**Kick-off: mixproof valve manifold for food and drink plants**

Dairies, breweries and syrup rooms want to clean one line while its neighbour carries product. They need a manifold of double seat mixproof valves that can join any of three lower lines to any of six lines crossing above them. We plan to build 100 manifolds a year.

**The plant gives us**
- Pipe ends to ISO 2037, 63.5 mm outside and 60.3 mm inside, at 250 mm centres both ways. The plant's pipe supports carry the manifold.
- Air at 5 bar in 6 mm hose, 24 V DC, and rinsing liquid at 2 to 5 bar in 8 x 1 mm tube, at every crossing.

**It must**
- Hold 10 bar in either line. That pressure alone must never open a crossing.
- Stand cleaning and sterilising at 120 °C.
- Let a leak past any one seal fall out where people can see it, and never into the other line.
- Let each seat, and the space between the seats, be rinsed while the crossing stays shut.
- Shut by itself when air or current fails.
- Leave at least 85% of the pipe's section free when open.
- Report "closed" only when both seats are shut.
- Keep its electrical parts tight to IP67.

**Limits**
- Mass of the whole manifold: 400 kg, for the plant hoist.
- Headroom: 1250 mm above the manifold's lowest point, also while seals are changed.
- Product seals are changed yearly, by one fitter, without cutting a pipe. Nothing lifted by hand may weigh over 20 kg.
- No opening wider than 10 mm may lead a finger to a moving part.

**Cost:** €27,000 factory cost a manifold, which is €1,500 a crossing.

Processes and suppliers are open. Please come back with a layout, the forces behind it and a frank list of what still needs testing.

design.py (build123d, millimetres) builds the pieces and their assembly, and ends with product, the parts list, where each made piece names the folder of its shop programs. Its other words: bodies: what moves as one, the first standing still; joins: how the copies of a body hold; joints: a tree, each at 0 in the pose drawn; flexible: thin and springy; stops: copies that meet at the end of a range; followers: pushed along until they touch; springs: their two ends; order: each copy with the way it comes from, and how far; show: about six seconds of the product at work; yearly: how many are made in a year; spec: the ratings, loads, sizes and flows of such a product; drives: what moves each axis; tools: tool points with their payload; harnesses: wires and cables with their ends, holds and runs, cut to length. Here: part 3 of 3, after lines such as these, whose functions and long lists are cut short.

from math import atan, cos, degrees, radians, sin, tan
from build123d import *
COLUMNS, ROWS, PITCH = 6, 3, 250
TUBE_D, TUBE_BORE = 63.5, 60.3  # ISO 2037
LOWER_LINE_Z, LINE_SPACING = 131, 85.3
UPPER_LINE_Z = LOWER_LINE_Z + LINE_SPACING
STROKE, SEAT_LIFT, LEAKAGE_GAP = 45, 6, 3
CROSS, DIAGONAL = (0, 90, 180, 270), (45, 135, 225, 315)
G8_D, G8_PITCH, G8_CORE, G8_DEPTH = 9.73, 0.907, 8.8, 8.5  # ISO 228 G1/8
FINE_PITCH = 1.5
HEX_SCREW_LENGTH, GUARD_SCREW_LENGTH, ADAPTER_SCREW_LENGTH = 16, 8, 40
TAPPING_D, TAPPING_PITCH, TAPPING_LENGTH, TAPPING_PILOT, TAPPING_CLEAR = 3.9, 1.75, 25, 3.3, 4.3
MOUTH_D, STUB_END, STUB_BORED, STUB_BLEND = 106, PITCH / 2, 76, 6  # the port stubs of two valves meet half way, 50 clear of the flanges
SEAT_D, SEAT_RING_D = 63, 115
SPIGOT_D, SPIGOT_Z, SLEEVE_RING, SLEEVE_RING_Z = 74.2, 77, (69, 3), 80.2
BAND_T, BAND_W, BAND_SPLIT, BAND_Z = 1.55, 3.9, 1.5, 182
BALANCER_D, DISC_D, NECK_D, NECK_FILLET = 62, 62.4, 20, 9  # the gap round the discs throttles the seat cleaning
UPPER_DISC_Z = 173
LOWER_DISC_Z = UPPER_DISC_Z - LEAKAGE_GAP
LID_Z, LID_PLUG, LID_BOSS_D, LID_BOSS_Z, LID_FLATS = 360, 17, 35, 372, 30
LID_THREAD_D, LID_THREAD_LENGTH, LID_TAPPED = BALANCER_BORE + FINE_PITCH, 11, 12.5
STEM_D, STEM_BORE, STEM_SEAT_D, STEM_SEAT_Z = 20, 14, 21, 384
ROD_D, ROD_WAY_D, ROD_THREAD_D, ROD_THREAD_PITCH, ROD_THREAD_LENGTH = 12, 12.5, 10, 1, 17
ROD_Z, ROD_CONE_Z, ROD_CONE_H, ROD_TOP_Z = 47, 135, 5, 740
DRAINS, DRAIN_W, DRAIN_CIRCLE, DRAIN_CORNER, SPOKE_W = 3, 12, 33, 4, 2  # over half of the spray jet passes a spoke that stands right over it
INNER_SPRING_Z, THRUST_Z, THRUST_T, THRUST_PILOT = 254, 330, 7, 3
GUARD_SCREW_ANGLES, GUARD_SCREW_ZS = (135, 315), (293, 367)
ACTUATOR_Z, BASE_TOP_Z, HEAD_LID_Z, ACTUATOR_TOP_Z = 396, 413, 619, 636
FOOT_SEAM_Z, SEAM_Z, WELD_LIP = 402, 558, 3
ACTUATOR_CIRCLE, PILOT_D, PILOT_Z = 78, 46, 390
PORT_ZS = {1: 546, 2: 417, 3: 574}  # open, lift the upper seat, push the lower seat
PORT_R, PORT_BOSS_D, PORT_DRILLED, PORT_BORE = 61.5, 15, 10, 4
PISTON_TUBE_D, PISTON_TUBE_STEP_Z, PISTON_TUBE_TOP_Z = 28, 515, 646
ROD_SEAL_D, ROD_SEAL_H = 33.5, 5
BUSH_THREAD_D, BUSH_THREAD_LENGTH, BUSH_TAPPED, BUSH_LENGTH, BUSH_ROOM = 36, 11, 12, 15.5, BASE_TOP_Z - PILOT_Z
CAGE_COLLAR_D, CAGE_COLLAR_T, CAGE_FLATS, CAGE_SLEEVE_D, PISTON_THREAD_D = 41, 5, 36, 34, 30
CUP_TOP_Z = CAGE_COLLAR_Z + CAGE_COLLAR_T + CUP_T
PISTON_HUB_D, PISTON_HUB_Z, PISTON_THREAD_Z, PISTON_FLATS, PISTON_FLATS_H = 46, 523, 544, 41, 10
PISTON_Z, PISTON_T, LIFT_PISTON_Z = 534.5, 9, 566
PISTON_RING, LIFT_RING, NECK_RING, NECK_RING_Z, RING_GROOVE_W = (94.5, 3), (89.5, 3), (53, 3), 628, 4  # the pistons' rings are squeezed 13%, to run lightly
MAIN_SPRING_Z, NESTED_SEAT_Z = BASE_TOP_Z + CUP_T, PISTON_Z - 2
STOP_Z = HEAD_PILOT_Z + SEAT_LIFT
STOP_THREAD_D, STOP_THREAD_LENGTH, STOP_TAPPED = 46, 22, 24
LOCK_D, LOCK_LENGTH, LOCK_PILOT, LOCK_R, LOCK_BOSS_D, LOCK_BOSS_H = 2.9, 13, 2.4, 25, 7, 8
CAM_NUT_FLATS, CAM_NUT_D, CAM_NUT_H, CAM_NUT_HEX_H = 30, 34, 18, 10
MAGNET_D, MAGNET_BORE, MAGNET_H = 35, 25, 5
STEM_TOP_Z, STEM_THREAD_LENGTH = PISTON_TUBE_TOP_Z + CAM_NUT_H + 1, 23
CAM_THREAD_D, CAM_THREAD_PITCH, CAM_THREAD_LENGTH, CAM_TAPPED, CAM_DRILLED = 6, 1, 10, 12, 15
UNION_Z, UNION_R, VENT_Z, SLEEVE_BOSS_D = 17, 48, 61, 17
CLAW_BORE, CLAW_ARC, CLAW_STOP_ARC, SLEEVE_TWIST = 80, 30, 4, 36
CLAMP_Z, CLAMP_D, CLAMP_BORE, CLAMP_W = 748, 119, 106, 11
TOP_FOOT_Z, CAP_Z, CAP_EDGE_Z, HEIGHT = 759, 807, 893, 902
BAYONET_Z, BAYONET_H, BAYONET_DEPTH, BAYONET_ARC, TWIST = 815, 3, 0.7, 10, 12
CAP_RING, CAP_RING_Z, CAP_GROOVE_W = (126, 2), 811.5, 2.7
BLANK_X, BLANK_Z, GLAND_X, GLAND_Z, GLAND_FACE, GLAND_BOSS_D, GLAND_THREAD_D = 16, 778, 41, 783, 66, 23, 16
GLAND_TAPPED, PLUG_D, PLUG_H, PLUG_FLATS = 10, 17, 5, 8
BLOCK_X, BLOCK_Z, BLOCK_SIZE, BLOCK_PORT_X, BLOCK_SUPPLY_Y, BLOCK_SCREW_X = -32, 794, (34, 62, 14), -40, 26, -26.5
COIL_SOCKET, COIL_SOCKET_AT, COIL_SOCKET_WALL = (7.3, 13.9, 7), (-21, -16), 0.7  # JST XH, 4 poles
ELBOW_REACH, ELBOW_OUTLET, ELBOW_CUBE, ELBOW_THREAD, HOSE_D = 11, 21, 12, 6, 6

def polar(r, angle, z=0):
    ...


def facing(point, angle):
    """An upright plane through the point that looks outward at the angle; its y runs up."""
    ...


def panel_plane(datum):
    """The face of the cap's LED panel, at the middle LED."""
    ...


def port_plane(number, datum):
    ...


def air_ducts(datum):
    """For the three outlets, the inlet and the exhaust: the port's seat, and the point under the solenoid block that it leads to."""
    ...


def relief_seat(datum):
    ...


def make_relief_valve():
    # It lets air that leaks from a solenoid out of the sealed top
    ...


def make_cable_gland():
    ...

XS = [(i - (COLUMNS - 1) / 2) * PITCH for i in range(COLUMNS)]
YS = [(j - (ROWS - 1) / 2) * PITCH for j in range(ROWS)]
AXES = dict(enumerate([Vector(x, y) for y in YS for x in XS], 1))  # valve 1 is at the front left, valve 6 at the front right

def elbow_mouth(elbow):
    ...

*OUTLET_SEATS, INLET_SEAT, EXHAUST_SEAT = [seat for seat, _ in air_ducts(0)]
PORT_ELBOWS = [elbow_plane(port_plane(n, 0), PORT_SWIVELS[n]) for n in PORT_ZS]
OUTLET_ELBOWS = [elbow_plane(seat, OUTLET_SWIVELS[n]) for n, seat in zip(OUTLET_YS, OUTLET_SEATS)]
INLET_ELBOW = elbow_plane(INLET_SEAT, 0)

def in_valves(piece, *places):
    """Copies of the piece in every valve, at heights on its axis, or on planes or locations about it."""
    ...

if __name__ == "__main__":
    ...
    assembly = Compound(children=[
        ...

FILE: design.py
        *in_valves(make_relief_valve(), relief_seat(0)),  # Relief valve
        *in_valves(make_cable_gland(), facing((GLAND_X, -GLAND_FACE, GLAND_Z), 270)),  # Cable gland
    ])


# The product

PER_VALVE = {
    "Seat seal": 2, "Shaft seal": 2, "Guide ring": 2, "Hex screw": 8, "Guard screw": 4,
    "Quad ring": 2, "Rod seal": 2, "Adapter screw": 4, "Tapping screw": 2, "Air elbow": 7}
ABOVE, BELOW, LEFT, FRONT, BEHIND = [0, 0, 1], [0, 0, -1], [-1, 0, 0], [0, -1, 0], [0, 1, 0]
PRODUCT_BAR, AIR_BAR = 10, 5
STROKE_FRICTION, LIFT_FRICTION = 650, 470  # N of all the seals that slide, with the product seals' grease washed off, at the rated pressures; estimates
# Forces in N, each against its spring, seals, product and weight: opening 3620 against 3320; closing the last 3 mm 2040 against 1740;
# holding the discs together as they run into the seat 1050 against 840; pushing the lower seat 2400 against 1880; return from it 1130 against 510
MAIN_FORCE, LIFT_FORCE, STROKE_SPEED = 3600, 2390, 30  # N at 5 bar on 100 / 28 and 95 / 54; mm a second

# Each hose's free length, and the points that it is led through
HOSES = {
    1: (212, [(-79, -35, 700), (-75, -40, 625)]),
    2: (374, [(-86, -32, 700), (-86, -74, 575), (-78, -54, 485)]),
    3: (178, [(-77, -43, 690), (-73, -35, 630)]),
}
COIL_LEAD, COIL_AMPS = (125, [(38, -4, 812), (16, -22, 833), (-14, -20, 836)]), 0.035  # round the tower, clear of the terminals


def copy(piece, valve, k=1):
    """The name of the valve's k-th copy of the piece."""
    return f"{piece}-{(valve - 1) * PER_VALVE.get(piece, 1) + k}"


def copies(valve, *pieces):
    return [copy(p, valve) if isinstance(p, str) else copy(p[0], valve, p[1]) for p in pieces]


def point(valve, x, y, z):
    return [round(c, 3) for c in AXES[valve] + Vector(x, y, z)]


def thread(male, d, pitch, start, end):
    """Between two heights on the piece's axis, or two points."""
    ends = [list(p) if isinstance(p, Vector) else [0, 0, p] for p in (start, end)]
    return {"male": male, "d": d, "pitch": pitch, "from": ends[0], "to": ends[1]}


def port_thread(seat):
    return thread(False, G8_D, G8_PITCH, seat.origin, seat.origin - seat.z_dir * G8_DEPTH)


def made(name, material, finish, *threads, **more):
    return {name: {"folder": name.lower().replace(" ", "_"), "material": material, "finish": finish, **({"threads": list(threads)} if threads else {}), **more}}


def valve_bodies(v):
    return {
        f"upper shaft {v}": copies(
            v, "Upper shaft", "Upper stem", ("Seat seal", 2), "Middle seal", ("Quad ring", 2), "Guide band", "Inner spring",
            "Piston tube", "Main piston", "Piston seal", "Cam nut", "Ring magnet"),
        f"spring cup {v}": copies(v, "Spring cup"),
        f"lift piston {v}": copies(v, "Lift piston", "Lift seal", ("Rod seal", 2), "Stop screw", "Lock screw"),
        f"lower shaft {v}": copies(v, "Lower shaft", ("Seat seal", 1), ("Quad ring", 1), "Guide rod", "Lock nut", "Thrust ring", "Rod cam"),
    }


def valve_joins(v):
    welds = [
        # Laser, right through from the product side, with argon behind the root: the beam enters by the shaft passages, along the bevels; the faces are ground flush
        ("Lower globe", "Seat ring"), ("Upper globe", "Seat ring"),
        # Laser, on shells that are already passivated; only the seams are cleaned afterwards, with an electrolytic brush, from outside and with all openings plugged
        ("Actuator head", "Actuator barrel"), ("Actuator floor", "Actuator barrel")]
    return [[*copies(v, *pair), "weld"] for pair in welds] + [
        [*copies(v, "Shaft bearing", "Yoke"), "press"],
        [*copies(v, "Middle seal", "Upper shaft"), "snap"],
        *[[*copies(v, half, flange), "clamp"] for half in ("Front clamp", "Rear clamp") for flange in ("Adapter", "Top base")],
        [*copies(v, "Ring magnet", "Cam nut"), "glue"],  # epoxy, against the shoulder, north pole up
        [*copies(v, "LED window", "Cap"), "glue"],
        [*copies(v, "Board", "Top base"), "glue"],
    ]


def valve_joints(v):
    def slide(name, on, moves, z, way, low, high):
        return {"name": f"{name} {v}", "type": "slide", "on": on, "moves": f"{moves} {v}", "at": point(v, 0, 0, z), "axis": way, "range": [low, high]}

    return [
        slide("stroke", "manifold", "upper shaft", PISTON_Z, BELOW, -SEAT_LIFT, STROKE),
        slide("seat push", "manifold", "lift piston", LIFT_PISTON_Z, BELOW, 0, SEAT_LIFT),
        slide("lower disc", f"lift piston {v}", "lower shaft", ROD_TOP_Z, BELOW, 0, STROKE - LEAKAGE_GAP),
        slide("cage", "manifold", "spring cup", CUP_TOP_Z, ABOVE, 0, SEAT_LIFT),
    ]


def valve_stops(v):
    return [{"joint": f"{joint} {v}", "at": at, "between": copies(v, *pair)} for joint, at, pair in (
        ("stroke", -SEAT_LIFT, ("Main piston", "Lift piston")), ("stroke", STROKE, ("Piston tube", "Actuator floor")),
        ("seat push", 0, ("Lift piston", "Actuator head")), ("seat push", SEAT_LIFT, ("Stop screw", "Actuator head")),
        ("lower disc", 0, ("Guide rod", "Stop screw")), ("cage", 0, ("Spring cup", "Actuator floor")))]


def valve_hoses(v):
    def end(k, elbow):
        return {"on": copy("Air elbow", v, k), "by": "fitting", "at": point(v, *elbow_mouth(elbow)), "out": list(elbow.x_dir)}

    return [{
        "name": f"Air hose {n} of valve {v}",
        "ends": {"top": end(len(HOSES) + n, OUTLET_ELBOWS[n - 1]), "port": end(n, PORT_ELBOWS[n - 1])},
        "runs": [["top", length, *[point(v, *p) for p in way], "port"]],
        "cables": [{"kind": "black PA hose", "d": HOSE_D, "from": "top", "to": "port"}],
    } for n, (length, way) in HOSES.items()]


def coil_lead(v):
    wires = [("COIL1", "white", COIL_AMPS), ("COIL2", "grey", COIL_AMPS), ("COIL3", "black", COIL_AMPS), ("GND", "blue", 3 * COIL_AMPS)]
    socket = point(v, *COIL_SOCKET_AT, BLOCK_Z + BLOCK_SIZE[2] + COIL_SOCKET[2])
    return {
        "name": f"Coil lead of valve {v}", "after": copy("Board", v),
        "ends": {"board": {"board": copy("Board", v), "ref": "J2"},
                 "coils": {"on": copy("Solenoid block", v), "by": "JST XH 4", "at": socket, "out": ABOVE, "row": BEHIND}},
        "runs": [{"via": ["board", COIL_LEAD[0], *[point(v, *p) for p in COIL_LEAD[1]], "coils"], "cover": "twisted"}],
        "wires": [[net, f"board.{pin}", f"coils.{pin}", f"AWG26 {colour}", amps] for pin, (net, colour, amps) in enumerate(wires, 1)],
    }


def put(names, way=None, travel=0):
    return {"put": names, "from": way, "travel": travel} if way else {"put": names}


def grid_steps():
    """Each housing is welded and bored by itself; then they are butted in the jig, one after another."""
    steps = []
    for v in AXES:
        housing = [put(copies(v, "Lower globe")), put(copies(v, "Seat ring"), ABOVE, 20), put(copies(v, "Upper globe"), ABOVE, 20)]
        steps += [{"group": f"housing {v}", "steps": housing}, put([f"@housing {v}"], [1, 1, 0] if v > 1 else None, PITCH / 2)]
    return steps

def valve_steps(v):
    def step(way, travel, *pieces):
        return put(copies(v, *pieces), way, travel)

    def group(name, first, *steps):
        return {"group": f"{name} {v}", "steps": [put(copies(v, first)), *steps]}

    def fit(name, way, travel):
        return put([f"@{name} {v}"], way, travel)

    return [
        group("spring pack", "Piston tube", step(ABOVE, 230, "Spring cup"), step(ABOVE, 230, "Nested spring"), step(ABOVE, 230, "Main spring"),
              step(ABOVE, 130, "Main piston"), step(ABOVE, 110, "Piston seal")),
        group("lift unit", "Lift piston", step(BELOW, 20, "Lift seal"), step(BELOW, 20, ("Rod seal", 2))),
        group("balancer", "Upper shaft", step(ABOVE, 120, "Inner spring"), step(ABOVE, 60, "Thrust ring"), step(ABOVE, 30, "Upper stem"),
              step(BELOW, 20, "Guide band"), step(BELOW, 20, ("Quad ring", 2)), step(BELOW, 20, "Middle seal"), step(BELOW, 20, ("Seat seal", 2)),
              step(ABOVE, 410, ("Shaft seal", 2))),
        group("lower disc", "Lower shaft", step(ABOVE, 30, ("Quad ring", 1)), step(ABOVE, 20, ("Seat seal", 1))),
        group("yoke", "Yoke", step(BELOW, 30, "Shaft bearing"), step(BELOW, 30, ("Guide ring", 2))),
        group("insert", "Actuator barrel", step(ABOVE, 20, "Actuator head"),
              step(ABOVE, 20, "Neck seal"), fit("lift unit", BELOW, 260), fit("spring pack", BELOW, 260), step(BELOW, 60, "Actuator floor"),
              step(BELOW, 60, ("Rod seal", 1)), step(BELOW, 60, "Actuator bush"),
              step(LEFT, 20, *[("Air elbow", k) for k in (1, 2, 3)]), fit("yoke", BELOW, 50),
              *[{"put": [copy("Hex screw", v, k)], "path": [[0, 0, -30], list(polar(60, a))]} for k, a in enumerate(CROSS, 5)],
              fit("balancer", BELOW, 410), step(ABOVE, 30, "Cam nut"), step(ABOVE, 20, "Ring magnet"),
              step(ABOVE, 690, "Guide rod"), step(ABOVE, 130, "Stop screw"), step(ABOVE, 120, "Lock screw"), fit("lower disc", BELOW, 140), step(BELOW, 30, "Lock nut"),
              step(ABOVE, 120, "Adapter"), step(ABOVE, 140, *[("Adapter screw", k) for k in (1, 2, 3, 4)]), step(ABOVE, 50, "Rod cam")),
        step(ABOVE, 190, ("Guide ring", 1)), step(ABOVE, 190, ("Shaft seal", 1)),
        fit("insert", ABOVE, 240), step(ABOVE, 30, *[("Hex screw", k) for k in (1, 2, 3, 4)]),
        {"put": copies(v, "Guard"), "in_place": "opened"},
        *[step(list(polar(1, a)), 20, ("Guard screw", 2 * k + 1), ("Guard screw", 2 * k + 2)) for k, a in enumerate(GUARD_SCREW_ANGLES)],
        step(BELOW, 60, "Sleeve seal"),
        {**step(BELOW, 60, "Spray connection"), "turn": {"at": point(v, 0, 0, 0), "axis": ABOVE, "angle": SLEEVE_TWIST}}, step(BEHIND, 20, "Spray union"),
        group("control top", "Top base",
              step(LEFT, 20, *[("Air elbow", k) for k in (4, 5, 6)]), step(FRONT, 20, "Silencer", "Cable gland"), step(BEHIND, 20, "Relief valve"),
              step(ABOVE, 70, "Solenoid block"), step(ABOVE, 150, "Board"), step(ABOVE, 90, "Cap seal")),
        fit("control top", ABOVE, 130), step(BEHIND, 70, "Rear clamp"), step(FRONT, 70, "Front clamp"),
        {"put": copies(v, ("Tapping screw", 1), ("Tapping screw", 2)), "path": [[0, -90, 0], [0, 0, 200]]},
        step(BEHIND, 20, ("Air elbow", 7)),
        group("cap", "Cap", step(list(panel_plane(0).z_dir), 20, "LED window")),
        {**fit("cap", ABOVE, 100), "turn": {"at": point(v, 0, 0, CAP_Z), "axis": ABOVE, "angle": TWIST}},
    ]


WETTED, DRY, FERRITIC, POLYAMIDE = "stainless steel 316L", "stainless steel 304", "stainless steel 430", "PA6-GF30"
SPRING_STRIP, POLYPROPYLENE = "stainless spring steel 301", "PP-GF30"
BLASTED, POLISHED, ANTHRACITE, BLACK, RUBBER = "satin stainless steel", "polished stainless steel", "#2a2c38 plastic", "#17181d plastic", "black rubber"
ROUTED = [v for v in AXES if (v - 1) % COLUMNS == 2 * ((v - 1) // COLUMNS)]  # one valve of each lower line

product = {
    "name": "Double seat mixproof valve manifold 3 x 6",
    "yearly": 100,
    "pieces": {
        **made("Lower globe", WETTED, BLASTED, inside=POLISHED),
        **made("Seat ring", WETTED, BLASTED),
        **made("Upper globe", WETTED, BLASTED, inside=POLISHED),
        **made("Spray connection", POLYPROPYLENE, BLACK, port_thread(facing((0, UNION_R, UNION_Z), 90))),
        **made("Upper shaft", WETTED, POLISHED, thread(False, LID_THREAD_D, FINE_PITCH, LID_Z - UPPER_DISC_Z, LID_Z - LID_TAPPED - UPPER_DISC_Z)),
        **made("Upper stem", WETTED, POLISHED, thread(True, STEM_D, FINE_PITCH, STEM_TOP_Z - LID_Z, STEM_TOP_Z - STEM_THREAD_LENGTH - LID_Z),
               thread(True, LID_THREAD_D, FINE_PITCH, -LID_THREAD_LENGTH, -2 * FINE_PITCH)),
        **made("Lower shaft", WETTED, POLISHED),
        **made("Guide rod", WETTED, POLISHED, thread(True, ROD_THREAD_D, ROD_THREAD_PITCH, 0, ROD_THREAD_LENGTH),
               thread(False, CAM_THREAD_D, CAM_THREAD_PITCH, ROD_TOP_Z - ROD_Z, ROD_TOP_Z - CAM_TAPPED - ROD_Z)),
        **made("Inner spring", DRY, "stainless steel"),
        **made("Thrust ring", "stainless steel 420", "stainless steel"),
        **made("Seat seal", "rubber EPDM", RUBBER),
        **made("Middle seal", "rubber EPDM", RUBBER),
        **made("Shaft seal", "rubber EPDM", RUBBER),
        **made("Guide ring", "PTFE", "dark grey plastic", flexible=True),
        **made("Shaft bearing", WETTED, "stainless steel"),
        **made("Yoke", DRY, BLASTED),
        **made("Guard", SPRING_STRIP, BLASTED, flexible=True),
        **made("Actuator floor", DRY, BLASTED, thread(False, BUSH_THREAD_D, FINE_PITCH, PILOT_Z - ACTUATOR_Z, PILOT_Z + BUSH_TAPPED - ACTUATOR_Z)),
        **made("Actuator barrel", DRY, BLASTED, port_thread(port_plane(1, FOOT_SEAM_Z)), port_thread(port_plane(2, FOOT_SEAM_Z))),
        **made("Actuator head", DRY, BLASTED, port_thread(port_plane(3, SEAM_Z))),
        **made("Actuator bush", "acetal (POM)", BLACK, thread(True, BUSH_THREAD_D, FINE_PITCH, -BUSH_THREAD_LENGTH, -2 * FINE_PITCH)),
        **made("Piston tube", DRY, POLISHED, thread(True, PISTON_THREAD_D, FINE_PITCH, PISTON_Z + PISTON_T - LID_BOSS_Z, PISTON_HUB_Z + 2 * FINE_PITCH - LID_BOSS_Z)),
        **made("Spring cup", DRY, "stainless steel"),
        **made("Main spring", "spring steel", "black paint"),  # FDSiCr (EN 10270-2), peened and preset
        **made("Nested spring", "spring steel", "black paint"),  # the same wire
        **made("Main piston", "aluminium 6061-T6", "aluminium", thread(False, PISTON_THREAD_D, FINE_PITCH, PISTON_HUB_Z - PISTON_Z, PISTON_THREAD_Z - PISTON_Z)),
        **made("Lift piston", "acetal (POM)", BLACK, thread(False, STOP_THREAD_D, FINE_PITCH, STOP_Z - LIFT_PISTON_Z, STOP_Z - STOP_TAPPED - LIFT_PISTON_Z)),
        **made("Cam nut", DRY, "stainless steel", thread(False, STEM_D, FINE_PITCH, 0, CAM_NUT_H)),
        **made("Stop screw", POLYAMIDE, BLACK, thread(True, STOP_THREAD_D, FINE_PITCH, 0, -STOP_THREAD_LENGTH)),
        **made("Rod cam", FERRITIC, "stainless steel", thread(True, CAM_THREAD_D, 1, 0, -CAM_THREAD_LENGTH)),
        **made("Adapter", POLYAMIDE, "#20222b plastic"),
        **made("Top base", POLYAMIDE, ANTHRACITE, *[port_thread(seat) for seat, _ in air_ducts(CLAMP_Z)], port_thread(relief_seat(CLAMP_Z)),
               thread(False, GLAND_THREAD_D, FINE_PITCH, *[Vector(GLAND_X, y - GLAND_FACE, GLAND_Z - CLAMP_Z) for y in (0, GLAND_TAPPED)])),
        **made("Front clamp", POLYAMIDE, ANTHRACITE),
        **made("Rear clamp", POLYAMIDE, ANTHRACITE),
        **made("Board", "FR4", "green plastic"),
        **made("Cap", POLYAMIDE, ANTHRACITE),
        **made("LED window", "acrylic", "clear"),
        "Lock nut": {"bought": f"ISO10511 M{ROD_THREAD_D}x{ROD_THREAD_PITCH}", "finish": "stainless steel"},
        "Hex screw": {"bought": f"ISO4017 M8x{HEX_SCREW_LENGTH}", "finish": "stainless steel"},
        "Guard screw": {"bought": f"ISO4017 M4x{GUARD_SCREW_LENGTH}", "finish": "stainless steel"},
        "Adapter screw": {"bought": f"ISO4762 M8x{ADAPTER_SCREW_LENGTH}", "finish": "stainless steel"},
        "Tapping screw": {"bought": f"TAPPING {TAPPING_D}x{TAPPING_LENGTH}", "finish": "stainless steel"},
        "Lock screw": {"bought": f"TAPPING {LOCK_D}x{LOCK_LENGTH}", "finish": "stainless steel"},
        "Ring magnet": {"bought": f"ring magnet {MAGNET_D} x {MAGNET_BORE} x {MAGNET_H} NdFeB N35SH, magnetised along its axis", "material": "NdFeB", "finish": "nickel", "grams": 18},
        "Quad ring": {"bought": "quad ring 12.37 x 2.62 EPDM", "material": "rubber EPDM", "finish": RUBBER, "grams": 0.3},
        "Guide band": {"bought": f"guide band {ROD_D} x {BAND_T} x {BAND_W} PTFE", "material": "PTFE", "finish": "dark grey plastic", "grams": 0.5, "flexible": True},
        "Rod seal": {"bought": f"V-seal {PISTON_TUBE_D} x {ROD_SEAL_D} x {ROD_SEAL_H} NBR", "material": "rubber NBR", "finish": RUBBER, "grams": 1.5},
        "Sleeve seal": {"bought": "ORING {}x{}".format(*SLEEVE_RING), "material": "rubber EPDM"},
        "Piston seal": {"bought": "ORING {}x{}".format(*PISTON_RING), "material": "rubber NBR"},
        "Lift seal": {"bought": "ORING {}x{}".format(*LIFT_RING), "material": "rubber NBR"},
        "Neck seal": {"bought": "ORING {}x{}".format(*NECK_RING), "material": "rubber NBR"},
        "Cap seal": {"bought": "ORING {}x{}".format(*CAP_RING), "material": "rubber NBR"},
        "Air elbow": {"bought": "swivel push-in elbow G1/8 with sealing ring, for 6 mm hose", "material": "brass CW617N", "finish": "nickel", "grams": 28,
                      "threads": [thread(True, G8_D, G8_PITCH, 0, -ELBOW_THREAD)]},
        "Silencer": {"bought": "sintered silencer G1/8", "material": DRY, "finish": "stainless steel", "grams": 8,
                     "threads": [thread(True, G8_D, G8_PITCH, 0, -ELBOW_THREAD)]},
        "Relief valve": {"bought": "relief valve G1/8 with sealing ring, opens at 0.1 bar", "material": "brass CW617N", "finish": "nickel", "grams": 9,
                         "threads": [thread(True, G8_D, G8_PITCH, 0, -ELBOW_THREAD)]},
        "Spray union": {"bought": "straight union G1/8 with sealing ring, for 8 x 1 tube", "material": "PVDF", "finish": "#9a8f82 plastic", "grams": 7,
                        "threads": [thread(True, G8_D, G8_PITCH, 0, -8)]},
        "Cable gland": {"bought": "GLAND M16", "finish": BLACK},
        "Solenoid block": {"bought": "block of three 3/2 solenoid valves 24 V 2.4 W with throttles, manual overrides, port seals and captive tapping screw",
                           "material": "PBT-GF30", "finish": "grey plastic", "grams": 150,
                           "threads": [thread(True, TAPPING_D, -TAPPING_PITCH, *[Vector(BLOCK_SCREW_X - BLOCK_X, 0, z) for z in (0, BLOCK_SIZE[2] - TAPPING_LENGTH)])]},
    },
    "bodies": {"manifold": ["Lower globe-1"], **{name: members for v in AXES for name, members in valve_bodies(v).items()}},
    "joins": [
        *[join for v in AXES for join in valve_joins(v)],
        # Stub to stub: gapless square butts, lined up by the collets of a closed orbital TIG head, purged with argon and looked over with an endoscope
        *[[copy("Lower globe", v), copy("Lower globe", v + 1), "weld"] for v, axis in AXES.items() if axis.X < XS[-1]],
        *[[copy("Upper globe", v), copy("Upper globe", v + COLUMNS), "weld"] for v, axis in AXES.items() if axis.Y < YS[-1]],
    ],
    "joints": [joint for v in AXES for joint in valve_joints(v)],
    "stops": [stop for v in AXES for stop in valve_stops(v)],
    "followers": [
        *[{"joint": f"lower disc {v}", "between": copies(v, "Lower shaft", "Upper shaft"), "toward": -1} for v in AXES],
        *[{"joint": f"cage {v}", "between": copies(v, "Spring cup", "Piston tube"), "toward": -1} for v in AXES],
    ],
    "springs": [
        *[{"copy": copy(spring, v), "from": [f"spring cup {v}", point(v, 0, 0, MAIN_SPRING_Z)], "to": [f"upper shaft {v}", point(v, 0, 0, seat)]}
          for spring, seat in (("Main spring", PISTON_Z), ("Nested spring", NESTED_SEAT_Z)) for v in AXES],
        *[{"copy": copy("Inner spring", v), "from": [f"upper shaft {v}", point(v, 0, 0, INNER_SPRING_Z)], "to": [f"lower shaft {v}", point(v, 0, 0, THRUST_Z)]} for v in AXES],
    ],
    "drives": [
        {"joint": f"{joint} {v}", "by": copies(v, *cylinder), "rated": force, "peak": force, "speed": STROKE_SPEED, "brake": False}
        for joint, force, *cylinder in (("stroke", MAIN_FORCE, "Actuator barrel", "Main piston"), ("seat push", LIFT_FORCE, "Actuator head", "Lift piston")) for v in AXES
    ],
    "tools": [{"on": copy("Lower shaft", v), "at": point(v, 0, 0, LOWER_DISC_Z), "payload_kg": 0} for v in AXES],  # the discs are balanced and carry nothing
    # Supplies, for each valve: air at 5 bar ends at the inlet elbow, and 24 V DC, 0.2 A at most, at the board's terminals behind the gland; both come from the plant.
    # The plant's cable (7 x 0.25) is fitted on site: from the gland it runs in a loop under the cap, and enters the terminals from above.
    # Solenoid 1 opens the valve through hose 1, solenoid 2 lifts the upper seat through hose 2, solenoid 3 pushes the lower seat through hose 3.
    # The board passes the plant's commands to the three solenoids, and carries four Hall switches and five LEDs; closed is reported only with both discs home.
    "harnesses": [harness for v in AXES for harness in (*valve_hoses(v), coil_lead(v))],
    "order": [*grid_steps(), *[step for v in AXES for step in valve_steps(v)]],
    "show": [
        {"move": {f"stroke {v}": STROKE for v in ROUTED}, "seconds": 1.5},
        {"move": {f"stroke {v}": 0 for v in ROUTED}, "seconds": 1.5},
        {"move": {f"stroke {v}": -SEAT_LIFT for v in AXES}, "seconds": 0.7},
        {"move": {f"stroke {v}": 0 for v in AXES}, "seconds": 0.7},
        {"move": {f"seat push {v}": SEAT_LIFT for v in AXES}, "seconds": 0.7},
        {"move": {f"seat push {v}": 0 for v in AXES}, "seconds": 0.7},
    ],
    "spec": {
        "size": [COLUMNS * PITCH, ROWS * PITCH, HEIGHT],
        "grams": 340000,
        "volts": 24, "watts": 54, "ip": 67,  # an estimate of 3 W a valve; the tops are tight once their glands hold the plant's cables
        "mates": [
            ["Lower globe-1", f"weld end ISO 2037 {TUBE_D}", point(1, -STUB_END, 0, LOWER_LINE_Z), LEFT],
            ["Upper globe-1", f"weld end ISO 2037 {TUBE_D}", point(1, 0, -STUB_END, UPPER_LINE_Z), FRONT],
            *[["Actuator barrel-1", "G1/8 port", point(1, -PORT_R, 0, PORT_ZS[n]), LEFT] for n in (1, 2)], ["Actuator head-1", "G1/8 port"],
            ["Spray connection-1", "G1/8 port", point(1, 0, UNION_R, UNION_Z), BEHIND],
            ["Top base-1", "G1/8 port", point(1, *INLET_SEAT.origin), BEHIND],
            ["Air elbow-7", "push-in 6", point(1, *elbow_mouth(INLET_ELBOW)), BELOW],
        ],
        "work": [
            {"drive": "stroke 1", "by": "fluid", "out": "lower disc 1", "travel": STROKE - LEAKAGE_GAP, "newtons": STROKE_FRICTION, "rated": MAIN_FORCE},
            {"drive": "seat push 1", "by": "fluid", "out": "seat push 1", "travel": SEAT_LIFT, "newtons": LIFT_FRICTION, "rated": LIFT_FORCE},
        ],
        "loads": [
            *[{"in": f"{name}-1", "bar": PRODUCT_BAR} for name in ("Lower globe", "Upper globe")],
            *[{"in": f"{name}-1", "bar": AIR_BAR} for name in ("Actuator barrel", "Actuator head")],
        ],
        "flows": [  # the open seat is a ring of 2800 mm2 round the neck, 98% of the line's section; its bore is the ring's width
            {"of": "water", "bar": PRODUCT_BAR, "in": point(1, 0, 5 - STUB_END, UPPER_LINE_Z), "out": point(1, 5 - STUB_END, 0, LOWER_LINE_Z),
             "open": {"stroke 1": STROKE}, "shut": {"stroke 1": 0}, "bore": (SEAT_D - NECK_D) / 2},
            {"of": "water", "bar": 5, "in": point(1, 0, UNION_R + 20, UNION_Z), "out": point(1, 0, -DRAIN_CIRCLE / 2, LOWER_DISC_Z - 2), "bore": 4},
        ],
    },
}
